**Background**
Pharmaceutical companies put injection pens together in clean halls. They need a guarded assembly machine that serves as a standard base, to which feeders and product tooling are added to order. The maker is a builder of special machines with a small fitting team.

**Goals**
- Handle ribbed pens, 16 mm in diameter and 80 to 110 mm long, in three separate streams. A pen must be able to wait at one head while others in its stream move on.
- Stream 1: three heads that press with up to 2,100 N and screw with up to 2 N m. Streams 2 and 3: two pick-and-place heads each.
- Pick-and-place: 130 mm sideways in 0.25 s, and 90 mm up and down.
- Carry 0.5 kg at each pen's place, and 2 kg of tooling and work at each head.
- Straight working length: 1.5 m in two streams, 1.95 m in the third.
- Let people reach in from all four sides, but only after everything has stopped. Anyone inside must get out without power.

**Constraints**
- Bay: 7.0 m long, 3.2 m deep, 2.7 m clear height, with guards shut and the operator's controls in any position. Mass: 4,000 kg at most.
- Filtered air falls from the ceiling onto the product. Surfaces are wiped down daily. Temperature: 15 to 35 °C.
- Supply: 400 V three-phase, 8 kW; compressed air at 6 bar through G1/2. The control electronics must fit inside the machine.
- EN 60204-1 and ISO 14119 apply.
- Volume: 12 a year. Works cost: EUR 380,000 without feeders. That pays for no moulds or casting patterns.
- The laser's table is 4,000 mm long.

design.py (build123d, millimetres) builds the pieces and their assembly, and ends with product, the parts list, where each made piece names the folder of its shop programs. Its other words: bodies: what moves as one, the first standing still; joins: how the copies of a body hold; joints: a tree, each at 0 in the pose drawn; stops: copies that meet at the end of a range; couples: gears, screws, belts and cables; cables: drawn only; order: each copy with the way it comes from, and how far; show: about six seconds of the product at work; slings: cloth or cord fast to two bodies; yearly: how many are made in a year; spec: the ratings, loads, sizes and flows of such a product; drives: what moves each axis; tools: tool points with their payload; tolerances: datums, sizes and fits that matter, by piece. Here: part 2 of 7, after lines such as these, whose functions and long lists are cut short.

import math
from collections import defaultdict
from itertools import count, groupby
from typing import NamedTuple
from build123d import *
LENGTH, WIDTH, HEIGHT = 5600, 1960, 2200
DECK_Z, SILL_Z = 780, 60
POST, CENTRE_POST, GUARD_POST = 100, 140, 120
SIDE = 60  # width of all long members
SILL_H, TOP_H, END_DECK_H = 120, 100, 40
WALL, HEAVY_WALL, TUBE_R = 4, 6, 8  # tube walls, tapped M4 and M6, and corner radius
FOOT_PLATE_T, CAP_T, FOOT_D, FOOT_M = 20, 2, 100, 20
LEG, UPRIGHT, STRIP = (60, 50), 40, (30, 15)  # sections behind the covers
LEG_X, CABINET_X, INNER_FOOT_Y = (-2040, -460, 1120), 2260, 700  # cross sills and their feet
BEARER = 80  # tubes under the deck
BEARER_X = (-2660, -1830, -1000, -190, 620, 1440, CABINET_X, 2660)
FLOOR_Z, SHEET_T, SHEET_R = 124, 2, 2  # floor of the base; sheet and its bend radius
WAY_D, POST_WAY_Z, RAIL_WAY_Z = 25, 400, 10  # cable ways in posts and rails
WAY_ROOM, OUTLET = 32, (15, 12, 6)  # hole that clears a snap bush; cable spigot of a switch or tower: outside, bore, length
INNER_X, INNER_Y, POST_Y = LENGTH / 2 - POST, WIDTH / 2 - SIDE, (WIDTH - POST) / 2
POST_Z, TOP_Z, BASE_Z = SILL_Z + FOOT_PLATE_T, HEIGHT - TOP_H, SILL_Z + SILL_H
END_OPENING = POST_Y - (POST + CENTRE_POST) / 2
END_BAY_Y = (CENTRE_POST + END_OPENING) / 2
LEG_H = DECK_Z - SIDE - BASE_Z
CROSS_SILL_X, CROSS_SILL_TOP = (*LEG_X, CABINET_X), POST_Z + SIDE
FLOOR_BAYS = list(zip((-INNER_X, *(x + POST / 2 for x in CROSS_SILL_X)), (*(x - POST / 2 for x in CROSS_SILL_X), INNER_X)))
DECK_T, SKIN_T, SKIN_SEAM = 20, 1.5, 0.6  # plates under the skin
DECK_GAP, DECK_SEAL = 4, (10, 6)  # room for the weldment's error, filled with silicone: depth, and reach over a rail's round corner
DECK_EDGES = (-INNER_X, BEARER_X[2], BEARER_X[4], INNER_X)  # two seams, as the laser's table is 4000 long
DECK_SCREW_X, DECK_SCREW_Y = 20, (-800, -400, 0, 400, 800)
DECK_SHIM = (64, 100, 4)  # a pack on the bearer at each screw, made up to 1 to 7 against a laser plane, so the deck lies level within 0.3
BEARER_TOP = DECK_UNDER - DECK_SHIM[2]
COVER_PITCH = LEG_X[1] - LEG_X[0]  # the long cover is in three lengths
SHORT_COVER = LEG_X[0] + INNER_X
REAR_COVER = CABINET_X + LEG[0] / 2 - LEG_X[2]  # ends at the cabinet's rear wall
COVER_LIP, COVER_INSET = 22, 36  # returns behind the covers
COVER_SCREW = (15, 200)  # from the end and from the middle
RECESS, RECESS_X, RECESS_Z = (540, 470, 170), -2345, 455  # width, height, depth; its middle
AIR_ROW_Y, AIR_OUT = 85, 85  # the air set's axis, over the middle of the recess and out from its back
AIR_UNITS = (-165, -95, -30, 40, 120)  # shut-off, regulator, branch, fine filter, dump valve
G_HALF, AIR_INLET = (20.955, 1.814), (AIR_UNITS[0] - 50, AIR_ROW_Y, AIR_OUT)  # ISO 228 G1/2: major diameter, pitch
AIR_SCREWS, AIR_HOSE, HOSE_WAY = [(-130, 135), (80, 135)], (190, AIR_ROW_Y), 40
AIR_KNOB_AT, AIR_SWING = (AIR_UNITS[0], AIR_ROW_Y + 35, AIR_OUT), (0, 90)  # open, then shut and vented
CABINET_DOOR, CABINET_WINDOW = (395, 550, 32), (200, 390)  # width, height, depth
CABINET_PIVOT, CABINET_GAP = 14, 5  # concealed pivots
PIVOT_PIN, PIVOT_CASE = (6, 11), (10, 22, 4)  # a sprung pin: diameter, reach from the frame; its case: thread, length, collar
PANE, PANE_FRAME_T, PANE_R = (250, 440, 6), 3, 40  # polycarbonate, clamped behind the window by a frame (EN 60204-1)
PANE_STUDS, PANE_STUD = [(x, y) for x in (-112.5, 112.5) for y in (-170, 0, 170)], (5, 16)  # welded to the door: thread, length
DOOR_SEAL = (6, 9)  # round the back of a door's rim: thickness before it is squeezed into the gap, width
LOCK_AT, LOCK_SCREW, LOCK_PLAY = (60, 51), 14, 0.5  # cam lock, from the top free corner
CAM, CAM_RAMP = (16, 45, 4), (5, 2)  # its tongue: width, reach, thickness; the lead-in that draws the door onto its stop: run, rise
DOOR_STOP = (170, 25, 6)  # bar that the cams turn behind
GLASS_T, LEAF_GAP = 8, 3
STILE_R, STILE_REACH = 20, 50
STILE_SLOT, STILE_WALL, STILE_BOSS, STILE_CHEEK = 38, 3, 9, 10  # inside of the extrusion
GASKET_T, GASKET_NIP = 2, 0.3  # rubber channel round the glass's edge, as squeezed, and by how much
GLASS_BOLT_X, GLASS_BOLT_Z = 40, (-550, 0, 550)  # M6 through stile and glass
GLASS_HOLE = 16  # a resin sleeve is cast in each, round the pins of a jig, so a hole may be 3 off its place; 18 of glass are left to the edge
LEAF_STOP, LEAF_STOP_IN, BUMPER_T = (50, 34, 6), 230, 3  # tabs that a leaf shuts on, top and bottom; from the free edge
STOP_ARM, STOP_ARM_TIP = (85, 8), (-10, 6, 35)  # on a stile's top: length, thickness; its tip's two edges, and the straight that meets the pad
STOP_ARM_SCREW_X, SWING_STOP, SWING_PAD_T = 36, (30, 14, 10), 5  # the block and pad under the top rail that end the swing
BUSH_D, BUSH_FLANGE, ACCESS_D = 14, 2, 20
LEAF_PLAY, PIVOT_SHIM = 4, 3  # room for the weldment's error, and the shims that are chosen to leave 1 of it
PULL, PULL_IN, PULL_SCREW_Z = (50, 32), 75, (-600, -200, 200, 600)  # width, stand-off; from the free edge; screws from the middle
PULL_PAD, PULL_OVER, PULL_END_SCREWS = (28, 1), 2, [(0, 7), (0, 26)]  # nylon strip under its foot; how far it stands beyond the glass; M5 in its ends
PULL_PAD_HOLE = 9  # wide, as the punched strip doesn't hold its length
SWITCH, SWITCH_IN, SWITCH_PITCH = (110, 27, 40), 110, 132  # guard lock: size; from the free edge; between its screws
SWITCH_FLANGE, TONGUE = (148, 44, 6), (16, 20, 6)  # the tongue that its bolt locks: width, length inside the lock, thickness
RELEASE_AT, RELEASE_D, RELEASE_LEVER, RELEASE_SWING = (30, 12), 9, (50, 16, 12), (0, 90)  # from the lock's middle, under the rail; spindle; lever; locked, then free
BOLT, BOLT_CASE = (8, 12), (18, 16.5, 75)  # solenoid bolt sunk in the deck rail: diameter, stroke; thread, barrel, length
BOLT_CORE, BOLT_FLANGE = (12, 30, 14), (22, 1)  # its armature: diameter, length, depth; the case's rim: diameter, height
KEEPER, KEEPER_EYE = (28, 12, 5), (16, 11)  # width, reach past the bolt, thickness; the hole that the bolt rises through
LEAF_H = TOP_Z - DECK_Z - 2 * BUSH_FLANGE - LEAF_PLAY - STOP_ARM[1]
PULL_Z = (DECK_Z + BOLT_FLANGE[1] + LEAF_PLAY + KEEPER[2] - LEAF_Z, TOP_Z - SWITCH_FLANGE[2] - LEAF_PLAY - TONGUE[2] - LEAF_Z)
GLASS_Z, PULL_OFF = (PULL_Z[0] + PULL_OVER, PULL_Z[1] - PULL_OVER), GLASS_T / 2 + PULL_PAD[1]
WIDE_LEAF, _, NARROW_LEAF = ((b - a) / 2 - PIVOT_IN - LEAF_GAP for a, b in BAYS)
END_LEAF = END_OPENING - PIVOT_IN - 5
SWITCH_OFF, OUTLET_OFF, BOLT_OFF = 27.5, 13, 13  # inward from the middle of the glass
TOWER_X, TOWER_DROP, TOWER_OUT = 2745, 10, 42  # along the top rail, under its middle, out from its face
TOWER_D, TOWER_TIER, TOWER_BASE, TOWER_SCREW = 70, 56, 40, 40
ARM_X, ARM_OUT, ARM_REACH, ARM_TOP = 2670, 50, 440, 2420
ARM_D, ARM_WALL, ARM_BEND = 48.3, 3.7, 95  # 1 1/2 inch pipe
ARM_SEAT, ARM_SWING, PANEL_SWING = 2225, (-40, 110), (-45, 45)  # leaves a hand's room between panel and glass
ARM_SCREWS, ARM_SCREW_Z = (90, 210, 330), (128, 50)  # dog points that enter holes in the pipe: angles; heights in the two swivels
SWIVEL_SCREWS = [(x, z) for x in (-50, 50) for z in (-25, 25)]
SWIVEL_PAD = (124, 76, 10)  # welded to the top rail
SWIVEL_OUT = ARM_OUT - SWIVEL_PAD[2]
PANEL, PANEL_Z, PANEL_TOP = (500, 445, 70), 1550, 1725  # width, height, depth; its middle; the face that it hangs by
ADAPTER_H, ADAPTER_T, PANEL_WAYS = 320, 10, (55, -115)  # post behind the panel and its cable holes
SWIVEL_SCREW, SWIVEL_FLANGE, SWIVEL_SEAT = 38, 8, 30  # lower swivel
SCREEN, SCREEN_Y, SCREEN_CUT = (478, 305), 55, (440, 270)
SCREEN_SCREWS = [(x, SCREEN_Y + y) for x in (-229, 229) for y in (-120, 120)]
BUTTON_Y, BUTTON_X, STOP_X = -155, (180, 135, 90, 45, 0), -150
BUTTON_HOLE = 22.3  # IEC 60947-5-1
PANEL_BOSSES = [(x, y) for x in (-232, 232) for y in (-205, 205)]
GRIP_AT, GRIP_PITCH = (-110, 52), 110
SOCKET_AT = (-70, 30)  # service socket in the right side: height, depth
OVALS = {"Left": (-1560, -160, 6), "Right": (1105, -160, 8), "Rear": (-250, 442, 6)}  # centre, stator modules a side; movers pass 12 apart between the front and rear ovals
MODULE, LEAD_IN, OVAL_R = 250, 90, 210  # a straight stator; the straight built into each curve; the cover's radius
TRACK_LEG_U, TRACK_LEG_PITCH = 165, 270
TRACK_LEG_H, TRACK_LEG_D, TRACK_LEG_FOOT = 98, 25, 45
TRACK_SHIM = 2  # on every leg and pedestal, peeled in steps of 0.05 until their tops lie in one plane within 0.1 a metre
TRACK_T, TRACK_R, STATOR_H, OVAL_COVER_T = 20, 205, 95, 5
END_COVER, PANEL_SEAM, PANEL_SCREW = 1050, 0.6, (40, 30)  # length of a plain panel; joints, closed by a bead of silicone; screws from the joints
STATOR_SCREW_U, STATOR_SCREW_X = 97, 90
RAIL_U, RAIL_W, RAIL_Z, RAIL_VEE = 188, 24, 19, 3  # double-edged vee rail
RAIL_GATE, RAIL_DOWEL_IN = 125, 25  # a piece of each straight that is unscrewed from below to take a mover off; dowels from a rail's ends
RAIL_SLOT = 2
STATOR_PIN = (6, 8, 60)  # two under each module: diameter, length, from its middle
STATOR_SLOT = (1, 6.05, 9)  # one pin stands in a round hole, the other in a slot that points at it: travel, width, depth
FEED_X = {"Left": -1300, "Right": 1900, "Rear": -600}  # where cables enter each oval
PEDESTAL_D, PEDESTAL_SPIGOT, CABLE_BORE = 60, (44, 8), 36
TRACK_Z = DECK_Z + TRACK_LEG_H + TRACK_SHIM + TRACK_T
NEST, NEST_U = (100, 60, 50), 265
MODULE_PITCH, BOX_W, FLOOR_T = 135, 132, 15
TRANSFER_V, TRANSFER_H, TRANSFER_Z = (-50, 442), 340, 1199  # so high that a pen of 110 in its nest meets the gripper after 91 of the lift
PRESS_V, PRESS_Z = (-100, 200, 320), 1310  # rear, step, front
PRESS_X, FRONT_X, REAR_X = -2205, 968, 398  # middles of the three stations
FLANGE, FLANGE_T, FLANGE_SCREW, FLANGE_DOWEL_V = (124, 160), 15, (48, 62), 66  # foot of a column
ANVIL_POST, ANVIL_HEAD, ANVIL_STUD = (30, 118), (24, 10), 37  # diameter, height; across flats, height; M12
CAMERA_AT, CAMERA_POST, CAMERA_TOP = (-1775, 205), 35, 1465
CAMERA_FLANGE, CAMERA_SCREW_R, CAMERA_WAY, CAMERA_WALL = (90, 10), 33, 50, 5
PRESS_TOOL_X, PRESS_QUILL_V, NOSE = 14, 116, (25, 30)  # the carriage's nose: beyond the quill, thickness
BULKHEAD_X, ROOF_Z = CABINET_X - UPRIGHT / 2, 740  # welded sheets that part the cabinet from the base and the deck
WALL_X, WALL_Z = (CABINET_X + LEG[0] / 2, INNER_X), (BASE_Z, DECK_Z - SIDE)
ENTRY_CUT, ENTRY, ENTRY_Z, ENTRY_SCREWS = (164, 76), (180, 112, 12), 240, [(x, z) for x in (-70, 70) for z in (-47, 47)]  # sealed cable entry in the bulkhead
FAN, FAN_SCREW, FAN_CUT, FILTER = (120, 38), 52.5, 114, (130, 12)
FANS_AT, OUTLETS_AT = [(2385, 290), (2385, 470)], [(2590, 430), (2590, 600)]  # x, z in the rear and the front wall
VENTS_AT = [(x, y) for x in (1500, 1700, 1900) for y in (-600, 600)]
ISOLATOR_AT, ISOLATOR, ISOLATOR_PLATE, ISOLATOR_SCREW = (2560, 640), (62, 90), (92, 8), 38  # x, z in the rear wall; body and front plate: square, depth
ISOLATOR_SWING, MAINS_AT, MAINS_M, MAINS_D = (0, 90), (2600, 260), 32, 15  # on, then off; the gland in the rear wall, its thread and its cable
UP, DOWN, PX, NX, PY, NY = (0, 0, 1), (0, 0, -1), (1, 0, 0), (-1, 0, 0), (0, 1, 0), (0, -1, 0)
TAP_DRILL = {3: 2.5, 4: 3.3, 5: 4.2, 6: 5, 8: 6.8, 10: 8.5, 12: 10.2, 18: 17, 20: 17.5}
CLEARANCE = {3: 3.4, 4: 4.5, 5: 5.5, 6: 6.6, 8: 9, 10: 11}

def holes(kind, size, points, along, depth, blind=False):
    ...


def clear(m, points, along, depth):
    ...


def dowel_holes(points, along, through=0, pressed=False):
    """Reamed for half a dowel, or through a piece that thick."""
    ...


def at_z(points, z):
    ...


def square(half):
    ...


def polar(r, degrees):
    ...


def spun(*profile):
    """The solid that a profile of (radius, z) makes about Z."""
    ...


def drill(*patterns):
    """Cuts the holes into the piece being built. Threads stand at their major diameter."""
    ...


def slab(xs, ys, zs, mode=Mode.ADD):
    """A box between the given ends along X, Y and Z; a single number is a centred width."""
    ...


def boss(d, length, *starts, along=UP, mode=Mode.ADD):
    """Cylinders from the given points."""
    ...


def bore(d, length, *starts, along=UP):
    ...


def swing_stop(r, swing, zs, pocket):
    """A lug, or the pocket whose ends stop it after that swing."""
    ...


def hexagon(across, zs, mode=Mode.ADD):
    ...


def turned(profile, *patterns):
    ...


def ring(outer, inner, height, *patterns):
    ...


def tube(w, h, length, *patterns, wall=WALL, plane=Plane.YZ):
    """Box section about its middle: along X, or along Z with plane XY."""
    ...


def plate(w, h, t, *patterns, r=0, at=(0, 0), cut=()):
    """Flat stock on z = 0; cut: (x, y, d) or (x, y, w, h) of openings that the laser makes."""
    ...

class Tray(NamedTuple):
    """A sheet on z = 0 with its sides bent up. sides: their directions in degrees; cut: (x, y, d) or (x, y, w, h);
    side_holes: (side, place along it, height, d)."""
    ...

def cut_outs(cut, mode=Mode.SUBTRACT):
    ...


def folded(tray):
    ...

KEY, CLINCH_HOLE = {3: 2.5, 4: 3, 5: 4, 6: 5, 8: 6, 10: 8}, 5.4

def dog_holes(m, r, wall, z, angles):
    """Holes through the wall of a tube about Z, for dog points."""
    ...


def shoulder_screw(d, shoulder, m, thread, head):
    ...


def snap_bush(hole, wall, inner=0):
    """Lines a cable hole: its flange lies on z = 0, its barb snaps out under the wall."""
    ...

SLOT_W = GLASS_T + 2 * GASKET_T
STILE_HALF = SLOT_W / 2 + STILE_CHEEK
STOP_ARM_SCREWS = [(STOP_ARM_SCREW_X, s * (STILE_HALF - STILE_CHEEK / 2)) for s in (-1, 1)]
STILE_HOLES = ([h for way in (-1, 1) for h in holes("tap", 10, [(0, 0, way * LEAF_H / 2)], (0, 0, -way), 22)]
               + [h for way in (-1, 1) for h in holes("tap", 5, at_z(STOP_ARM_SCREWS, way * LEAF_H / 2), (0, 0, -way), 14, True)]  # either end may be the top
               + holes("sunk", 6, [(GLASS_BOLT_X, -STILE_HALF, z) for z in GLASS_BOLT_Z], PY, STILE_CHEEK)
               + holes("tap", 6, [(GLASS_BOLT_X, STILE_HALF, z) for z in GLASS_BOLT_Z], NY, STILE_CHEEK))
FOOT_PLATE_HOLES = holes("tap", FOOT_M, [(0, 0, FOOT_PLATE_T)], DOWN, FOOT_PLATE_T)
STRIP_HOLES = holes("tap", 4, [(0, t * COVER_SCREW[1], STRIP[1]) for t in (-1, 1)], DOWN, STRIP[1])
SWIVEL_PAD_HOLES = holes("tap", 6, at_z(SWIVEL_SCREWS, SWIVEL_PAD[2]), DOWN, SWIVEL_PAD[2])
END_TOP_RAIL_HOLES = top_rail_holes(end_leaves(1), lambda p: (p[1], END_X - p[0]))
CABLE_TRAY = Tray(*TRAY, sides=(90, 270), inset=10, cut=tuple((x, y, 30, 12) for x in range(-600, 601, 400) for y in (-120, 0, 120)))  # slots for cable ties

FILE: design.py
def make_end_top_rail():
    return tube(POST, TOP_H, 2 * INNER_Y, END_TOP_RAIL_HOLES)


def make_rail_cap():
    """Comes off, so that cables can be fed round the corner."""
    with BuildPart() as part:
        add(plate(SIDE, TOP_H, CAP_T, r=TUBE_R))
        add(plate(SIDE - 2 * WALL + 0.6, TOP_H - 2 * WALL + 0.6, -10, r=TUBE_R - WALL, cut=[(0, 0, SIDE - 16, TOP_H - 16)]))
    return part.part


def make_swivel_pad():
    return plate(*SWIVEL_PAD, SWIVEL_PAD_HOLES, r=4, cut=[(0, 0, WAY_ROOM)])


def make_leaf_stop():
    return plate(*LEAF_STOP)


def make_swing_stop():
    return plate(*SWING_STOP)


def make_cable_bush():
    return snap_bush(WAY_D, WALL)


def make_hose_bush():
    return snap_bush(HOSE_WAY, SHEET_T)


def make_earth_stud():
    return turned([(0, 0), (6, 0), (6, 1), (3, 1), (3, 10), (0, 10)])


def make_foot_plate():
    return plate(POST, POST, FOOT_PLATE_T, FOOT_PLATE_HOLES, r=TUBE_R)


def make_centre_foot_plate():
    return plate(POST, CENTRE_POST, FOOT_PLATE_T, FOOT_PLATE_HOLES, r=TUBE_R)


def make_cover_strip():
    return plate(STRIP[0], LEG_H, STRIP[1], STRIP_HOLES)


def make_door_stop():
    return plate(*DOOR_STOP)


def make_end_panel():
    return plate(END_OPENING, DECK_Z - END_DECK_H - BASE_Z, SHEET_T)


def floor_sheet(bay, cut=()):
    a, b = FLOOR_BAYS[bay]
    return plate(b - a, 2 * INNER_Y, SHEET_T, cut=[(x - (a + b) / 2, y, *size) for x, y, *size in cut])


def grilles(places):
    return [(x, y + 13 * k, 90, 9) for x, y in places for k in range(-3, 4)]


def make_left_floor():
    return floor_sheet(0)


def make_middle_floor():
    return floor_sheet(1)


def make_right_floor():
    return floor_sheet(3, grilles(VENTS_AT))


def make_cabinet_floor():
    return floor_sheet(4)


def filter_cuts(places):
    return [(*p, FAN_CUT) for p in places] + [(x + a, z + b, CLEARANCE[4]) for x, z in places for a, b in square(FAN_SCREW)]


def cabinet_wall(x0, cut):
    """Drawn flat: x along the machine, y the height."""
    return plate(WALL_X[1] - x0, WALL_Z[1] - WALL_Z[0], SHEET_T, at=((x0 + WALL_X[1]) / 2, sum(WALL_Z) / 2), cut=cut)


def make_front_wall():
    return cabinet_wall(BULKHEAD_X - SHEET_T, filter_cuts(OUTLETS_AT))


def make_rear_wall():
    (x, z), body = ISOLATOR_AT, ISOLATOR[0] + 4
    return cabinet_wall(WALL_X[0], filter_cuts(FANS_AT) + [(*MAINS_AT, MAINS_M + 0.5), (x, z, body, body)]
                        + [(x + a, z + b, CLEARANCE[4]) for a, b in square(ISOLATOR_SCREW)])


def make_bulkhead():
    """Drawn flat: x across the machine, y the height. Its ears reach the front wall and the rear leg."""
    ear, top = INNER_Y + TUBE_R, BEARER_TOP - BEARER
    half = [(INNER_Y, CROSS_SILL_TOP), (INNER_Y, WALL_Z[0]), (ear, WALL_Z[0]), (ear, WALL_Z[1]), (INNER_Y, WALL_Z[1]), (INNER_Y, top)]
    with BuildPart() as part:
        with BuildSketch():
            Polygon(*half, *[(-y, z) for y, z in half[::-1]], align=None)
            cut_outs([(0, ENTRY_Z, *ENTRY_CUT), *[(y, ENTRY_Z + z, CLINCH_HOLE) for y, z in ENTRY_SCREWS]])
        extrude(amount=SHEET_T)
    return part.part


def make_cabinet_roof():
    return plate(BEARER_X[-1] - CABINET_X - BEARER, 2 * INNER_Y, SHEET_T)


def make_cable_tray():
    return folded(CABLE_TRAY)


def make_levelling_foot():
    with BuildPart() as part:
        add(spun((0, 0), (FOOT_D / 2, 0), (FOOT_D / 2, 9), (FOOT_D / 2 - 6, 15), (18, 24), (FOOT_M / 2, 24), (FOOT_M / 2, 105), (0, 105)))
        hexagon(24, (24, 36))
    return part.part


# ---------------------------------------------------------------- where things stand on the deck
PRESS_COLUMNS = [PRESS_X + k * MODULE_PITCH for k in (-1, 0, 1)]
COLUMNS = {"Left": PRESS_COLUMNS, "Right": [FRONT_X + k * MODULE_PITCH / 2 for k in (-1, 1)],
           "Rear": [REAR_X + k * MODULE_PITCH / 2 for k in (-1, 1)]}
ANVILS = [(x - PRESS_TOOL_X, OVALS["Left"][1] - NEST_U) for x in PRESS_COLUMNS]
CAMERA_SCREWS = [polar(CAMERA_SCREW_R, a) for a in (90, 210, 330)]
CURVE_RAIL_SCREWS = [(-LEAD_IN + 55, -RAIL_U), polar(RAIL_U, -30), polar(RAIL_U, 30), (-LEAD_IN + 55, RAIL_U)]
CURVE_RAIL_DOWELS = [(RAIL_DOWEL_IN - LEAD_IN, s * RAIL_U) for s in (-1, 1)]
CURVE_STATOR_SCREWS = [(-LEAD_IN + 30, -STATOR_SCREW_U), polar(STATOR_SCREW_U, -35), polar(STATOR_SCREW_U, 35), (-LEAD_IN + 30, STATOR_SCREW_U)]
CURVE_STATOR_PINS = [(-LEAD_IN + 60, s * STATOR_SCREW_U) for s in (-1, 1)]
GATE_SCREW_X = (-15, 15)


def rail_dowel_x(length):
    """The dowel that fixes a straight rail lengthwise, then those that only keep it in line."""
    return [0] * (length > RAIL_GATE) + [s * (length / 2 - RAIL_DOWEL_IN) for s in (-1, 1)]


class Column(NamedTuple):
    """A tube that carries a module: outside, bore, top; thread and angles of its screws, which stand with two dowels in the middle of its wall."""

    d: float
    bore: float
    top: float
    m: int
    angles: tuple

    @property
    def screws(self):
        return [polar((self.d + self.bore) / 4, a) for a in self.angles]

    @property
    def dowels(self):
        return [(s * (self.d + self.bore) / 4, 0) for s in (-1, 1)]

    @property
    def holes(self):
        z = self.top - TRACK_Z
        return holes("tap", self.m, at_z(self.screws, z), DOWN, 2 * self.m + 2, True) + dowel_holes(at_z(self.dowels, z), DOWN, pressed=True)


SHORT_COLUMN = Column(60, CABLE_BORE, TRANSFER_Z, 6, (30, 90, 150, 210, 270, 330))
TALL_COLUMN = Column(90, 60, PRESS_Z, 8, (60, 90, 120, 240, 270, 300))  # 557 N m of pressing moment open its joint with 10 MPa, its screws shut it with 23
FLANGE_SCREWS, FLANGE_DOWELS = [(s * FLANGE_SCREW[0], t * FLANGE_SCREW[1]) for s, t in square(1)], [(0, s * FLANGE_DOWEL_V) for s in (-1, 1)]


class Oval(NamedTuple):
    """One track; its patterns are given about its own middle."""

    name: str
    x: float
    y: float
    modules: int

    @property
    def half(self):
        return self.modules * MODULE / 2 + LEAD_IN

    @property
    def module_x(self):
        return [(k - (self.modules - 1) / 2) * MODULE for k in range(self.modules)]

    @property
    def column(self):
        return TALL_COLUMN if self.name == "Left" else SHORT_COLUMN

    @property
    def rail(self):
        """The length of a straight's fixed rail, whose middle lies half a gate past the oval's."""
        return self.modules * MODULE - RAIL_GATE

    @property
    def free_end(self):
        """The end, -1 or 1, that has no columns."""
        return 1 if self.columns()[0][0] < 0 else -1

    @property
    def seam(self):
        return self.free_end * (self.half + OVAL_R - END_COVER)

    def all_round(self, xs, u, curve=()):
        return [(s * x, s * y) for s in (1, -1) for x, y in [(x, u) for x in xs] + [(self.half + x, y) for x, y in curve]]

    def legs(self):
        return self.all_round([x * TRACK_LEG_PITCH / MODULE for x in self.module_x], TRACK_LEG_U, [polar(TRACK_LEG_U, a) for a in (-50, 0, 50)])

    def rail_screws(self):
        return self.all_round([x + RAIL_GATE / 2 for x in self.module_x], RAIL_U, CURVE_RAIL_SCREWS)

    def gate_screws(self):
        return self.all_round([x - self.rail / 2 for x in GATE_SCREW_X], RAIL_U)

    def rail_dowels(self):
        xs = [x + RAIL_GATE / 2 for x in rail_dowel_x(self.rail)] + [x - self.rail / 2 for x in rail_dowel_x(RAIL_GATE)]
        return self.all_round(xs, RAIL_U, CURVE_RAIL_DOWELS)

    def stator_pins(self):
        """The pin that fixes each module."""
        return self.all_round([x - STATOR_PIN[2] for x in self.module_x], STATOR_SCREW_U, CURVE_STATOR_PINS[:1])

    def stator_slots(self):
        """The pins that only keep the modules in line, by the angle of their slots."""
        return {0: self.all_round([x + STATOR_PIN[2] for x in self.module_x], STATOR_SCREW_U),
                90: self.all_round([], STATOR_SCREW_U, CURVE_STATOR_PINS[1:])}

    def round_columns(self, points):
        return [(x + a, b) for x, _ in self.columns() for a, b in points]

    def stator_screws(self):
        return self.all_round([x + s * STATOR_SCREW_X for x in self.module_x for s in (-1, 1)], STATOR_SCREW_U, CURVE_STATOR_SCREWS)

    def spacers(self):
        along, u = PANEL_SCREW
        return [(x, t * u) for s, t in square(1) for x in (s * (self.half + along), self.seam + s * along)]

    def columns(self):
        return [(x - self.x, 0) for x in COLUMNS[self.name]]

    def pedestals(self):
        return self.columns() + [(FEED_X[self.name] - self.x, 0)]

    def on_deck(self, points):
        return [(self.x + x, self.y + y) for x, y in points]


LEFT_OVAL, RIGHT_OVAL, REAR_OVAL = TRACKS = [Oval(name, *place) for name, place in OVALS.items()]


# ---------------------------------------------------------------- deck
def on_panel(k, points):
    return [p for p in points if DECK_EDGES[k] < p[0] < DECK_EDGES[k + 1]]


def deck_screws(k):
    rows = [x + s * DECK_SCREW_X for x in BEARER_X for s in (-1, 1) if x in DECK_EDGES or s * x > 0]
    return on_panel(k, [(x, y) for x in rows for y in DECK_SCREW_Y])


def deck_taps(k):
    camera = [(CAMERA_AT[0] + x, CAMERA_AT[1] + y) for x, y in CAMERA_SCREWS]
    return on_panel(k, [p for oval in TRACKS for p in oval.on_deck(oval.legs())] + camera)


def deck_ways(k):
    pedestals = [(*p, PEDESTAL_SPIGOT[0] + 0.3) for oval in TRACKS for p in oval.on_deck(oval.pedestals())]
    return on_panel(k, pedestals + [(*CAMERA_AT, 24)])


def deck_holes(k):
    return (holes("sunk", 6, at_z(deck_screws(k), DECK_T), DOWN, DECK_T) + holes("tap", 8, at_z(deck_taps(k), DECK_T), DOWN, DECK_T)
            + clear(8, at_z(on_panel(k, ANVILS), DECK_T), DOWN, DECK_T))


def deck_plate(k):
    a, b = DECK_EDGES[k : k + 2]
    return plate(b - a - 2 * DECK_GAP, 2 * (INNER_Y - DECK_GAP), DECK_T, deck_holes(k), at=((a + b) / 2, 0), cut=deck_ways(k))


def deck_skin(k):
    a, b = (x + s * (DECK_GAP if abs(x) == INNER_X else SKIN_SEAM / 2) for x, s in zip(DECK_EDGES[k : k + 2], (1, -1)))
    return plate(b - a, 2 * (INNER_Y - DECK_GAP), SKIN_T, at=((a + b) / 2, 0),
                 cut=deck_ways(k) + [(*p, 10) for p in deck_taps(k) + on_panel(k, ANVILS)])


def make_deck_seal():
    """Fills the gap round the deck, and the gutter at the rails' round corners."""
    depth, lip = DECK_SEAL
    runs = [(a, INNER_Y, 0, 2 * INNER_X) for a in (90, 270)] + [(a, INNER_X, s * END_BAY_Y, END_OPENING) for a in (0, 180) for s in (-1, 1)]
    with BuildPart() as part:
        slab(2 * INNER_X, 2 * INNER_Y, (-depth, 0))
        slab(2 * (INNER_X - DECK_GAP), 2 * (INNER_Y - DECK_GAP), (-depth, 0), Mode.SUBTRACT)
        for angle, out, middle, length in runs:
            with BuildSketch(Plane(Rot(Z=angle) * Pos(out, middle) * Plane.XZ.location)):
                Rectangle(lip, lip, align=(Align.MIN, Align.MAX))
                with Locations((TUBE_R, -TUBE_R)):
                    Circle(TUBE_R, mode=Mode.SUBTRACT)
            extrude(amount=length / 2, both=True)
    return part.part


def make_deck_shim():
    return plate(*DECK_SHIM, r=4, cut=[(s * DECK_SCREW_X, 0, 8) for s in (-1, 1)])


def make_left_deck_plate():
    return deck_plate(0)


def make_middle_deck_plate():
    return deck_plate(1)


def make_right_deck_plate():
    return deck_plate(2)


def make_left_deck_skin():
    return deck_skin(0)


def make_middle_deck_skin():
    return deck_skin(1)


def make_right_deck_skin():
    return deck_skin(2)


# ---------------------------------------------------------------- base covers, air set and cabinet doors
def cover_screws(pitch):
    return [(s * (pitch / 2 - COVER_SCREW[0]), t * COVER_SCREW[1]) for s in (-1, 1) for t in (-1, 1)]


def cover(pitch, *cut, inset=COVER_INSET):
    return Tray(pitch - 1, LEG_H - 2, COVER_LIP, (90, 270), inset, (*[(*p, 5.5) for p in cover_screws(pitch)], *cut))


def cabinet_door(hand):
    w, h, depth = CABINET_DOOR
    lock = (-hand * (w / 2 - LOCK_AT[0]), h / 2 - LOCK_AT[1])
    cut = ((0, 0, *CABINET_WINDOW), (*lock, 11), *[(lock[0] + s * LOCK_SCREW, lock[1], CLEARANCE[4]) for s in (-1, 1)])
    pivot, eye = hand * (w / 2 - CABINET_PIVOT), PIVOT_PIN[0] + 0.3
    return Tray(w, h, depth, cut=cut, side_holes=((90, -pivot, CABINET_PIVOT, eye), (270, pivot, CABINET_PIVOT, eye)))


SHORT_COVER_X, COVER_Z = LEG_X[0] - SHORT_COVER / 2, BASE_Z + LEG_H / 2
LONG_COVER_SHEET, SHORT_COVER_SHEET = cover(COVER_PITCH), cover(SHORT_COVER)
REAR_COVER_SHEET = cover(REAR_COVER, inset=COVER_INSET + LEG[0] / 2)
RECESS_COVER_SHEET = cover(SHORT_COVER, (SHORT_COVER_X - RECESS_X, RECESS_Z - COVER_Z, *RECESS[:2]))
RECESS_LINER_SHEET = Tray(RECESS[0] + 2 * SHEET_T, RECESS[1] + 2 * SHEET_T, RECESS[2],
                          cut=(*[(*p, CLEARANCE[6]) for p in AIR_SCREWS], (*AIR_HOSE, HOSE_WAY)))
LOCK_HOLES = holes("tap", 4, [(s * LOCK_SCREW, 0, 0) for s in (-1, 1)], UP, 10, True)
LOCK_DEPTH, LOCK_SWING = CABINET_DOOR[2] - SHEET_T, (0, 90)
PANE_HOLES = holes("plain", PANE_STUD[0] + 3, at_z(PANE_STUDS, PANE[2]), DOWN, PANE[2])


def make_long_cover():
    return folded(LONG_COVER_SHEET)


def make_short_cover():
    return folded(SHORT_COVER_SHEET)


def make_rear_cover():
    return folded(REAR_COVER_SHEET)


def make_recess_cover():
    return folded(RECESS_COVER_SHEET)


def make_recess_liner():
    return folded(RECESS_LINER_SHEET)


def make_left_cabinet_door():
    return folded(cabinet_door(1))


def make_right_cabinet_door():
    return folded(cabinet_door(-1))


def make_cabinet_pane():
    return plate(*PANE, PANE_HOLES, r=PANE_R)


def make_pane_frame():
    return plate(*PANE[:2], PANE_FRAME_T, r=PANE_R, cut=[(0, 0, *CABINET_WINDOW), *[(*p, PANE_STUD[0] + 1) for p in PANE_STUDS]])


def make_pane_stud():
    m, length = PANE_STUD
    return turned([(0, 0), (0.65 * m, 0), (0.65 * m, 1), (m / 2, 1), (m / 2, length), (0, length)])


def make_pivot_case():
    """Screwed into the frame, whose face is z = 0. The spring under the pin is left out"""
    m, length, collar = PIVOT_CASE
    with BuildPart() as part:
        boss(m, length, along=DOWN)
        hexagon(13, (0, collar))
        bore(PIVOT_PIN[0] + 0.04, length, (0, 0, collar), along=DOWN)
    return part.part


def make_cabinet_pivot():
    d, reach = PIVOT_PIN
    return turned([(0, -8), (d / 2, -8), (d / 2, reach - 1.5), (d / 2 - 1, reach), (0, reach)])


def make_pivot_washer():
    return ring(14, PIVOT_PIN[0] + 0.2, CABINET_GAP - PIVOT_CASE[2])


def make_door_seal():
    (w, h, _), (t, width) = CABINET_DOOR, DOOR_SEAL
    with BuildPart() as part:
        with BuildSketch():
            Rectangle(w + 2 * t, h + 2 * t)
            Rectangle(w, h, mode=Mode.SUBTRACT)
        extrude(amount=-width)
    return part.part


def make_lock_case():
    with BuildPart() as part:
        slab(40, 36, (0, LOCK_DEPTH))
        bore(10.1, LOCK_DEPTH)
        swing_stop(9, LOCK_SWING, (15, 20), pocket=True)
        drill(LOCK_HOLES)
    return part.part


def make_lock_cam():
    (w, reach, t), (run, rise) = CAM, CAM_RAMP
    cam_z = LOCK_DEPTH + DOOR_STOP[2] + LOCK_PLAY
    with BuildPart() as part:
        with BuildSketch(Plane.XZ.offset(-reach)):
            Polygon((run - w / 2, cam_z), (w / 2 - run, cam_z), (w / 2, cam_z + rise), (w / 2, cam_z + t), (-w / 2, cam_z + t), (-w / 2, cam_z + rise), align=None)
        extrude(amount=reach + 9)
        boss(10, cam_z + t + SHEET_T, (0, 0, -SHEET_T))
        swing_stop(9, LOCK_SWING, (15, 20), pocket=False)
        slab(5, 5, (-SHEET_T, 4), Mode.SUBTRACT)
    return part.part


def make_air_set():
    """Shut-off valve with silencer, filter regulator, branch, fine filter and dump valve on a wall rail; G1/2 ports."""
    valve, regulator, branch, fine, dump = AIR_UNITS
    with BuildPart() as part:
        slab((valve, dump), (AIR_ROW_Y - 20, AIR_SCREWS[0][1] + 15), (0, 4))
        for x, _ in AIR_SCREWS:
            slab((x - 6, x + 6), (AIR_ROW_Y - 18, AIR_ROW_Y + 18), (4, AIR_OUT))
        boss(36, dump - valve + 100, AIR_INLET, along=PX)
        for x in AIR_UNITS:
            with Locations((x, AIR_ROW_Y, AIR_OUT)):
                Box(60, 70, 62)
        for x, d, drop in ((valve, 24, 125), (regulator, 52, 150), (branch, 30, 70), (fine, 56, 190), (fine, 46, 270), (fine, 14, 290),
                           (regulator, 14, 172), (dump, 26, 110)):
            boss(d, drop, (x, AIR_ROW_Y, AIR_OUT), along=NY)
        boss(44, 62, (regulator, AIR_ROW_Y, AIR_OUT), along=PY)
        boss(42, 50, (regulator, AIR_ROW_Y, AIR_OUT))
        slab((dump - 25, dump + 35), (AIR_ROW_Y, AIR_ROW_Y + 68), (AIR_OUT - 25, AIR_OUT + 25))
        boss(30, 25, (AIR_HOSE[0], AIR_ROW_Y, AIR_OUT - 15))
        slab((dump, AIR_HOSE[0]), (AIR_ROW_Y - 10, AIR_ROW_Y + 10), (AIR_OUT - 10, AIR_OUT + 10))
        with Locations(Plane(AIR_KNOB_AT, z_dir=PY).location):
            bore(12.1, 10.1, along=DOWN)
            swing_stop(10, AIR_SWING, (-9, -4), pocket=True)
        bore(G_HALF[0], 14, AIR_INLET, along=PX)
        drill(clear(6, at_z(AIR_SCREWS, 0), UP, 4))
    return part.part


def make_air_knob():
    with BuildPart() as part:
        add(spun((0, -10), (6, -10), (6, 0.1), (24, 0.1), (24, 26), (18, 40), (0, 40)))
        swing_stop(10, AIR_SWING, (-9, -4), pocket=False)
    return part.part

# ---------------------------------------------------------------- guard
PULL_HOLES = (holes("tap", 6, [(0, 0, z) for z in PULL_SCREW_Z], PY, 15, True)
              + [h for z, way in zip(PULL_Z, (UP, DOWN)) for h in holes("tap", 5, at_z(PULL_END_SCREWS, z), way, 13, True)])
KEEPER_HOLES = holes("sunk", 5, at_z(PULL_END_SCREWS, -KEEPER[2]), UP, KEEPER[2])
STOP_ARM_HOLES = holes("ream", 12, [(0, 0, STOP_ARM[1])], DOWN, STOP_ARM[1]) + clear(5, at_z(STOP_ARM_SCREWS, STOP_ARM[1]), DOWN, STOP_ARM[1])
GLASS_EDGE = STILE_REACH - STILE_SLOT + GASKET_T


def make_stile():
    """Hollow extrusion: a round nose about the pivot, a screw port, and two cheeks that the glass is bolted between."""
    floor = STILE_REACH - STILE_SLOT
    with BuildPart() as part:
        with BuildSketch():
            Circle(STILE_R)
            Circle(STILE_R - STILE_WALL, mode=Mode.SUBTRACT)
            Circle(STILE_BOSS)
            Rectangle(STILE_R - 1, STILE_WALL, align=(Align.MAX, Align.CENTER))
            with Locations((STILE_REACH, 0)):
                Rectangle(STILE_SLOT + 2 * STILE_WALL, 2 * STILE_HALF, align=(Align.MAX, Align.CENTER))
            with Locations((floor, 0)):
                Rectangle(STILE_SLOT, SLOT_W, align=(Align.MIN, Align.CENTER), mode=Mode.SUBTRACT)
            Circle(TAP_DRILL[10] / 2, mode=Mode.SUBTRACT)
        extrude(amount=LEAF_H / 2, both=True)
        drill(STILE_HOLES)
    return part.part


def make_glass_gasket():
    with BuildPart() as part:
        slab((GLASS_EDGE - GASKET_T, STILE_REACH), SLOT_W + 2 * GASKET_NIP, GLASS_Z)
        slab((GLASS_EDGE, STILE_REACH), GLASS_T, GLASS_Z, Mode.SUBTRACT)
        bore(CLEARANCE[6], 2 * SLOT_W, *[(GLASS_BOLT_X, -SLOT_W, z) for z in GLASS_BOLT_Z], along=PY)
    return part.part


def make_glass_sleeve():
    return ring(GLASS_HOLE - 0.1, CLEARANCE[6], GLASS_T)


def make_stop_arm():
    """Points inward while the leaf is shut, and lies along the rail when it is open."""
    (length, t), (back, face, straight) = STOP_ARM, STOP_ARM_TIP
    with BuildPart() as part:
        with BuildSketch() as outline:
            Polygon((-STILE_HALF, STILE_HALF), (-STILE_HALF, -STILE_HALF), (back, -length), (face, -length), (face, straight - length),
                    (STILE_REACH, -STILE_HALF), (STILE_REACH, STILE_HALF), align=None)
            fillet(outline.vertices().sort_by(Axis.Y)[-2:].sort_by(Axis.X)[0], STILE_HALF - 1)
        extrude(amount=t)
        drill(STOP_ARM_HOLES)
    return part.part


def make_swing_pad():
    return plate(*SWING_STOP[:2], -SWING_PAD_T)


def make_pull():
    """Full-height extruded pull: a foot on the glass, a web and a rounded grip."""
    with BuildPart() as part:
        with BuildSketch(Plane.XY.offset(PULL_Z[0])):
            Rectangle(PULL_PAD[0], 6, align=(Align.CENTER, Align.MIN))
            Rectangle(12, PULL[1] - 5, align=(Align.CENTER, Align.MIN))
            with Locations((0, PULL[1] - 5)):
                SlotOverall(PULL[0], 10)
        extrude(amount=PULL_Z[1] - PULL_Z[0])
        drill(PULL_HOLES)
    return part.part


def glass_holes(d, x, heights):
    bore(d, GLASS_T, *[(x, -GLASS_T / 2, z) for z in heights], along=PY)


def make_pull_pad():
    with BuildPart() as part:
        slab(PULL_PAD[0], (-PULL_PAD[1], 0), GLASS_Z)
        glass_holes(PULL_PAD_HOLE, 0, PULL_SCREW_Z)
    return part.part


def glass(reach):
    with BuildPart() as part:
        slab((GLASS_EDGE, reach), GLASS_T, GLASS_Z)
        glass_holes(GLASS_HOLE, GLASS_BOLT_X, GLASS_BOLT_Z)
        glass_holes(GLASS_HOLE, reach - PULL_IN, PULL_SCREW_Z)
    return part.part


def make_wide_glass():
    return glass(WIDE_LEAF)


def make_narrow_glass():
    return glass(NARROW_LEAF)


def make_end_glass():
    return glass(END_LEAF)


def make_pivot_bush():
    return turned([(6.03, 0), (10, 0), (10, BUSH_FLANGE), (BUSH_D / 2 + 0.02, BUSH_FLANGE), (BUSH_D / 2 + 0.02, 8), (6.03, 8)])


def make_pivot_screw():
    return shoulder_screw(12, 10, 10, 16, 18)


def make_upper_pivot_screw():
    return shoulder_screw(12, 25, 10, 16, 18)


def make_hole_plug():
    r = ACCESS_D / 2 - 0.05
    return turned([(0, 1), (r + 2, 1), (r + 2, 0), (r, 0), (r, -WALL), (r + 0.45, -WALL), (r - 0.3, -8), (r - 1, -8), (r - 1, -0.5), (0, -0.5)])


def release_spot(hand):
    """On a lock's outer face; z points inward, and x down the lever."""
    return Plane((-hand * RELEASE_AT[0], SWITCH[1] / 2, -RELEASE_AT[1]), x_dir=DOWN, z_dir=NY).location


def door_switch(hand):
    """A guard lock: a spring throws its bolt through the tongue; a solenoid, or the release, draws it back. The bolt is left out"""
    (w, depth, h), (length, reach, t), outlet_y = SWITCH, SWITCH_FLANGE, SWITCH_OFF - OUTLET_OFF
    with BuildPart() as part:
        add(plate(w, depth, -h, r=4))
        add(plate(length, reach, -t, r=4, at=(0, (reach - depth) / 2)))
        with Locations((hand * (SWITCH_IN - PULL_IN), depth / 2, -t)):
            slab(TONGUE[0] + 2 * LEAF_PLAY, (-TONGUE[1] - 3, 0), (-TONGUE[2] - 2 * LEAF_PLAY, 0), Mode.SUBTRACT)
        with Locations(release_spot(hand)):
            bore(RELEASE_D + 0.1, depth)
            swing_stop(8, RELEASE_SWING, (15, 20), pocket=True)
        add(ring(*OUTLET).moved(Pos(0, outlet_y)))
        drill(clear(5, [(s * SWITCH_PITCH / 2, outlet_y, 0) for s in (-1, 1)], DOWN, t))
    return part.part


def make_door_switch():
    return door_switch(1)


def make_mirrored_door_switch():
    return door_switch(-1)


def make_lock_release():
    (length, w, t), face = RELEASE_LEVER, SWITCH[1] + 0.1
    with BuildPart() as part:
        boss(RELEASE_D, face)
        swing_stop(8, RELEASE_SWING, (15, 20), pocket=False)
        with BuildSketch(Plane.XY.offset(face)):
            SlotCenterPoint((length / 2, 0), (0, 0), w)
        extrude(amount=t)
        with BuildSketch():
            RegularPolygon(3.5, 3)  # socket for the key
        extrude(amount=6, mode=Mode.SUBTRACT)
    return part.part


def make_switch_target():
    """The tongue, on the pull's top end; it reaches in over the glass."""
    w, inside, t = TONGUE
    tip = SWITCH[1] / 2 - SWITCH_OFF - PULL_OFF - inside
    return plate(w, PULL[1] - tip, t, r=3, at=(0, (PULL[1] + tip) / 2), cut=[(0, tip + 8, 9), *[(*p, CLEARANCE[5]) for p in PULL_END_SCREWS]])


def make_keeper():
    (w, past, t), eye = KEEPER, -PULL_OFF - BOLT_OFF
    return plate(w, PULL[1] - eye + past, -t, KEEPER_HOLES, r=5, at=(0, (PULL[1] + eye - past) / 2), cut=[(0, eye, *KEEPER_EYE)])


def make_bolt_case():
    (m, barrel, length), (core, long, depth), (rim, t) = BOLT_CASE, BOLT_CORE, BOLT_FLANGE
    with BuildPart() as part:
        add(spun((0, -length), (barrel / 2, -length), (barrel / 2, -HEAVY_WALL), (m / 2, -HEAVY_WALL), (m / 2, 0), (rim / 2, 0), (rim / 2, t), (0, t)))
        bore(BOLT[0] + 0.06, depth + t, (0, 0, -depth))
        bore(core + 0.06, long + BOLT[1], (0, 0, -depth), along=DOWN)
        bore(2, 3, *[(s * 6.5, 0, t) for s in (-1, 1)], along=DOWN)  # for a pin spanner
    return part.part


def make_leaf_bolt():
    (d, stroke), (core, long, depth) = BOLT, BOLT_CORE
    return turned([(0, -depth - long), (core / 2, -depth - long), (core / 2, -depth), (d / 2, -depth), (d / 2, stroke - 2), (d / 2 - 1, stroke), (0, stroke)])


def make_tower_base():
    with BuildPart() as part:
        boss(TOWER_D, TOWER_BASE, (0, TOWER_OUT, -TOWER_BASE / 2))
        slab(2 * TOWER_SCREW + 16, (0, 6), TOWER_BASE)
        slab(40, (0, TOWER_OUT), TOWER_BASE)
        add(ring(*OUTLET).moved(Rot(X=90)))
        drill(clear(4, [(s * TOWER_SCREW, 0, 0) for s in (-1, 1)], PY, 6))
    return part.part


def make_lamp():
    r = TOWER_D / 2
    return turned([(0, 0), (r - 2, 0), (r, 3), (r, TOWER_TIER - 3), (r - 2, TOWER_TIER), (0, TOWER_TIER)])


def make_tower_cap():
    return turned([(0, 0), (TOWER_D / 2, 0), (TOWER_D / 2, 26), (TOWER_D / 2 - 6, 34), (0, 34)])


# ---------------------------------------------------------------- operator panel
SWIVEL_Z = TOP_Z + TOP_H / 2
PANEL_AXIS, ADAPTER_Z = PANEL[2] + SHEET_T + POST / 2, PANEL_TOP - ADAPTER_T - ADAPTER_H / 2
SCREEN_HOLES = holes("tap", 4, at_z(SCREEN_SCREWS, 0), DOWN, 8)
ADAPTER_HOLES = holes("plain", WAY_D, [(0, -POST / 2, PANEL_Z + y - ADAPTER_Z) for y in PANEL_WAYS], PY, WALL)
ADAPTER_PLATE_HOLES = holes("tap", 5, at_z(square(SWIVEL_SCREW), ADAPTER_T), DOWN, ADAPTER_T)
GRIP_HOLES = holes("tap", 5, [(0, s * GRIP_PITCH / 2, 0) for s in (-1, 1)], UP, 12)
BOSS_D, BOSS_H = 12, PANEL[2] - SHEET_T
BOSS_HOLES = holes("tap", 5, [(0, 0, BOSS_H)], DOWN, 12, True)
PANEL_SHEET = Tray(*PANEL,
                   cut=((0, SCREEN_Y, *SCREEN_CUT), *[(*p, CLEARANCE[4]) for p in SCREEN_SCREWS],
                        *[(x, BUTTON_Y, BUTTON_HOLE) for x in (*BUTTON_X, STOP_X)]),
                   side_holes=(*[(0, GRIP_AT[0] + s * GRIP_PITCH / 2, GRIP_AT[1], CLEARANCE[5]) for s in (-1, 1)],
                               (180, -SOCKET_AT[0], SOCKET_AT[1], BUTTON_HOLE)))
ARM_HOLES = [h._replace(at=(h.at[0], h.at[1] + y, h.at[2])) for y, z in ((0, SWIVEL_Z + ARM_SCREW_Z[0]), (-ARM_REACH, PANEL_TOP + ARM_SCREW_Z[1]))
             for h in dog_holes(8, ARM_D / 2, ARM_WALL, z, ARM_SCREWS)]


def socket_holes(z):
    return [h._replace(kind="tap", size=8) for h in dog_holes(8, 36, 12.5, z, ARM_SCREWS)]


def make_wall_swivel():
    with BuildPart() as part:
        boss(78, 140, (0, 0, -30))
        slab(SWIVEL_PAD[0], (SWIVEL_OUT - 10, SWIVEL_OUT), SWIVEL_PAD[1])
        slab(56, (0, SWIVEL_OUT), (-30, 38))
        bore(60.06, 70, (0, 0, 40))
        bore(44, 62, (0, 0, -22))
        bore(26, SWIVEL_OUT, along=PY)
        swing_stop(35, ARM_SWING, (55, 65), pocket=True)
        drill(clear(6, [(x, SWIVEL_OUT, z) for x, z in SWIVEL_SCREWS], NY, 10))
    return part.part


def make_wall_swivel_sleeve():
    with BuildPart() as part:
        boss(60, 70, (0, 0, 40))
        swing_stop(35, ARM_SWING, (55, 65), pocket=False)
        boss(72, 36, (0, 0, 110))
        bore(40, 146)
        bore(ARM_D + 0.2, 146, (0, 0, ARM_SEAT - SWIVEL_Z))
        drill(socket_holes(ARM_SCREW_Z[0]))
    return part.part


def make_panel_swivel():
    with BuildPart() as part:
        add(plate(POST - 4, POST - 4, SWIVEL_FLANGE, r=8))
        boss(72, 26)
        bore(40, 26)
        bore(52.06, 20, (0, 0, 6))
        swing_stop(33, PANEL_SWING, (10, 22), pocket=True)
        drill(clear(5, at_z(square(SWIVEL_SCREW), 0), UP, SWIVEL_FLANGE))
    return part.part


def make_panel_swivel_sleeve():
    with BuildPart() as part:
        boss(52, 20, (0, 0, 6))
        swing_stop(33, PANEL_SWING, (10, 22), pocket=False)
        boss(72, 40, (0, 0, 26))
        bore(40, 66)
        bore(ARM_D + 0.2, 66, (0, 0, SWIVEL_SEAT))
        drill(socket_holes(ARM_SCREW_Z[1]))
    return part.part


def make_panel_arm():
    with BuildPart() as part:
        with BuildLine(Plane.YZ) as path:
            FilletPolyline((0, ARM_SEAT), (0, ARM_TOP), (-ARM_REACH, ARM_TOP), (-ARM_REACH, PANEL_TOP + SWIVEL_SEAT), radius=ARM_BEND)
        with BuildSketch(Plane.XY.offset(ARM_SEAT)):
            Circle(ARM_D / 2)
            Circle(ARM_D / 2 - ARM_WALL, mode=Mode.SUBTRACT)
        sweep(path=path.line)
        drill(ARM_HOLES)
    return part.part


def make_panel_housing():
    return folded(PANEL_SHEET)


def make_panel_back():
    return plate(*PANEL[:2], SHEET_T, r=4, cut=[(*p, CLEARANCE[5]) for p in PANEL_BOSSES] + [(0, y, WAY_ROOM) for y in PANEL_WAYS])


def make_panel_adapter():
    return tube(POST, POST, ADAPTER_H, ADAPTER_HOLES, plane=Plane.XY)


def make_adapter_plate():
    return plate(POST, POST, ADAPTER_T, ADAPTER_PLATE_HOLES, r=TUBE_R, cut=[(0, 0, 40)])


def make_adapter_cap():
    return plate(POST, POST, CAP_T, r=TUBE_R)


def make_panel_boss():
    return ring(BOSS_D, 0, BOSS_H, BOSS_HOLES)


def make_touch_panel():
    with BuildPart() as part:
        add(plate(*SCREEN, -10, r=8, at=(0, SCREEN_Y)))
        with Locations((0, SCREEN_Y)):
            slab(SCREEN_CUT[0] - 6, SCREEN_CUT[1] - 6, (0, 50))
            slab(SCREEN_CUT[0] - 4, SCREEN_CUT[1] - 10, (-10, -8), Mode.SUBTRACT)
        drill(SCREEN_HOLES)
    return part.part


def make_touch_glass():
    return plate(SCREEN_CUT[0] - 4, SCREEN_CUT[1] - 10, 2)


def make_button():
    return turned([(0, -13), (11, -13), (11, -11), (15, -10), (15, 0), (11, 0), (11, 16), (9, 16), (9, 42), (0, 42)])


def make_service_socket():
    return turned([(0, -12), (13, -12), (15, -10), (15, 0), (11, 0), (11, 16), (9, 16), (9, 22), (0, 22)])


def make_stop_collar():
    return turned([(0, -22), (26, -22), (42, -8), (42, 0), (11, 0), (11, 16), (9, 16), (9, 52), (0, 52)])


def make_stop_head():
    return turned([(0, -48), (14, -47), (20, -43), (20, -34), (10, -30), (10, -22), (0, -22)])


def make_panel_grip():
    with BuildPart() as part:
        boss(12, 40, *[(0, s * GRIP_PITCH / 2, 0) for s in (-1, 1)])
        boss(16, GRIP_PITCH + 30, (0, -GRIP_PITCH / 2 - 15, 40), along=PY)
        drill(GRIP_HOLES)
    return part.part


# ---------------------------------------------------------------- tracks
SPIGOT_D, SPIGOT_H = PEDESTAL_SPIGOT
TRACK_LEG_PROFILE = [(4.5, 0), (TRACK_LEG_FOOT / 2, 0), (TRACK_LEG_FOOT / 2, 6), (TRACK_LEG_D / 2, 16), (TRACK_LEG_D / 2, TRACK_LEG_H),
                     (4.5, TRACK_LEG_H)]
PEDESTAL_PROFILE = [(CABLE_BORE / 2, -SPIGOT_H), (SPIGOT_D / 2 - 1, -SPIGOT_H), (SPIGOT_D / 2, 1 - SPIGOT_H), (SPIGOT_D / 2, 0), (PEDESTAL_D / 2, 0),
                    (PEDESTAL_D / 2, TRACK_LEG_H),
                    (SPIGOT_D / 2, TRACK_LEG_H), (SPIGOT_D / 2, TRACK_LEG_H + SPIGOT_H - 1), (SPIGOT_D / 2 - 1, TRACK_LEG_H + SPIGOT_H),
                    (CABLE_BORE / 2, TRACK_LEG_H + SPIGOT_H)]
ANVIL_D, ANVIL_H = ANVIL_POST
ANVIL_PROFILE = [(0, 0), (ANVIL_D / 2, 0), (ANVIL_D / 2, ANVIL_H - 2), (ANVIL_D / 2 - 2, ANVIL_H), (0, ANVIL_H)]
ANVIL_HOLES = holes("tap", 8, [(0, 0, 0)], UP, 18, True) + holes("tap", 12, [(0, 0, ANVIL_H)], DOWN, 26, True)
RAIL_SECTION = [(RAIL_U + s * u, z) for s in (1, -1)
                for u, z in [(6, 0), (6, RAIL_Z - RAIL_VEE), (RAIL_W / 2 - RAIL_VEE, RAIL_Z - RAIL_VEE), (RAIL_W / 2, RAIL_Z),
                             (RAIL_W / 2 - RAIL_VEE, RAIL_Z + RAIL_VEE)][::s]]
RAIL_SINK = (9.5, 6)  # for a screw's head: diameter, depth
RAIL_SEAT = RAIL_Z + RAIL_VEE - RAIL_SINK[1]
SPACER_HOLES = holes("tap", 5, [(0, 0, STATOR_H)], DOWN, 14)
GATE_HOLES = holes("tap", 5, [(x, RAIL_U, 0) for x in GATE_SCREW_X], UP, 12, True)


def track_plate_holes(oval):
    taps = [(5, oval.rail_screws() + oval.spacers()), (6, oval.stator_screws()), (10, oval.round_columns(FLANGE_SCREWS))]
    return (clear(8, at_z(oval.legs(), 0), DOWN, TRACK_T) + clear(5, at_z(oval.gate_screws(), 0), DOWN, TRACK_T)
            + [h for m, points in taps for h in holes("tap", m, at_z(points, 0), DOWN, TRACK_T)]
            + dowel_holes(at_z(oval.rail_dowels() + oval.round_columns(FLANGE_DOWELS), 0), DOWN, TRACK_T, pressed=True)
            + dowel_holes(at_z(oval.stator_pins(), 0), DOWN, TRACK_T))


def track_plate(oval):
    travel, width, depth = STATOR_SLOT
    with BuildPart() as part:
        with BuildSketch():
            SlotCenterToCenter(2 * oval.half, 2 * TRACK_R)
            cut_outs([(*p, SPIGOT_D + 0.3) for p in oval.pedestals()])
        extrude(amount=-TRACK_T)
        drill(track_plate_holes(oval))
        with BuildSketch():
            for angle, points in oval.stator_slots().items():
                with Locations(*points):
                    SlotCenterToCenter(travel, width, rotation=angle)
        extrude(amount=-depth, mode=Mode.SUBTRACT)
    return part.part


def cover_panel(oval, end):
    """The rear panel from the cross joint to that end; turned over, it is the front one."""
    with BuildPart() as part:
        with BuildSketch():
            SlotCenterToCenter(2 * oval.half, 2 * OVAL_R)
            cut_outs([(*p, oval.column.d + 1) for p in oval.columns()] + [(*p, CLEARANCE[5]) for p in oval.spacers()])
            with Locations((oval.seam + end * (PANEL_SEAM + LENGTH) / 2, PANEL_SEAM / 2)):
                Rectangle(LENGTH, WIDTH, align=(Align.CENTER, Align.MIN), mode=Mode.INTERSECT)
        extrude(amount=OVAL_COVER_T)
    return part.part


def oval_cover(oval):
    return cover_panel(oval, -oval.free_end)


def make_end_cover():
    return cover_panel(LEFT_OVAL, LEFT_OVAL.free_end)


def make_left_track_plate():
    return track_plate(LEFT_OVAL)


def make_right_track_plate():
    return track_plate(RIGHT_OVAL)


def make_rear_track_plate():
    return track_plate(REAR_OVAL)


def make_left_oval_cover():
    return oval_cover(LEFT_OVAL)


def make_right_oval_cover():
    return oval_cover(RIGHT_OVAL)


def make_rear_oval_cover():
    return oval_cover(REAR_OVAL)


def make_track_leg():
    return turned(TRACK_LEG_PROFILE)


def make_pedestal():
    return turned(PEDESTAL_PROFILE)


def make_leg_shim():
    return ring(TRACK_LEG_D, CLEARANCE[8], TRACK_SHIM)


def make_pedestal_shim():
    return ring(PEDESTAL_D, SPIGOT_D + 0.5, TRACK_SHIM)


def make_anvil_post():
    return turned(ANVIL_PROFILE, ANVIL_HOLES)


def make_anvil():
    across, height = ANVIL_HEAD
    with BuildPart() as part:
        hexagon(across, (-height, -1))
        add(spun((0, 0), (across / 2 - 2, 0), (across / 2, -1), (0, -1)))
        boss(12, ANVIL_STUD, (0, 0, -height), along=DOWN)
    return part.part


def make_cover_spacer():
    with BuildPart() as part:
        hexagon(10, (0, STATOR_H))
        boss(5, 10, along=DOWN)
        drill(SPACER_HOLES)
    return part.part


def along_track(section, length=0):
    """Runs a section of (u, z) along a straight of that length, or round a curve and its two lead-ins."""
    with BuildSketch(Plane.YZ) as outline:
        Polygon(*section, align=None)
    if length:
        extrude(outline.sketch, length / 2, both=True)
    else:
        face = outline.sketch.face()
        for end in (face, mirror(face, Plane.XZ, mode=Mode.PRIVATE).face()):
            extrude(end, LEAD_IN - 0.05, dir=NX)
        add(Solid.revolve(face.rotate(Axis.Z, 180), 180, Axis.Z))


def rail_slots(xs, width, z, depth, travel=RAIL_SLOT, angle=0):
    with BuildSketch(Plane.XY.offset(z)) as outline:
        with Locations(*[(x, RAIL_U) for x in xs]):
            SlotCenterToCenter(travel, width, rotation=angle)
    extrude(outline.sketch, depth, mode=Mode.SUBTRACT)
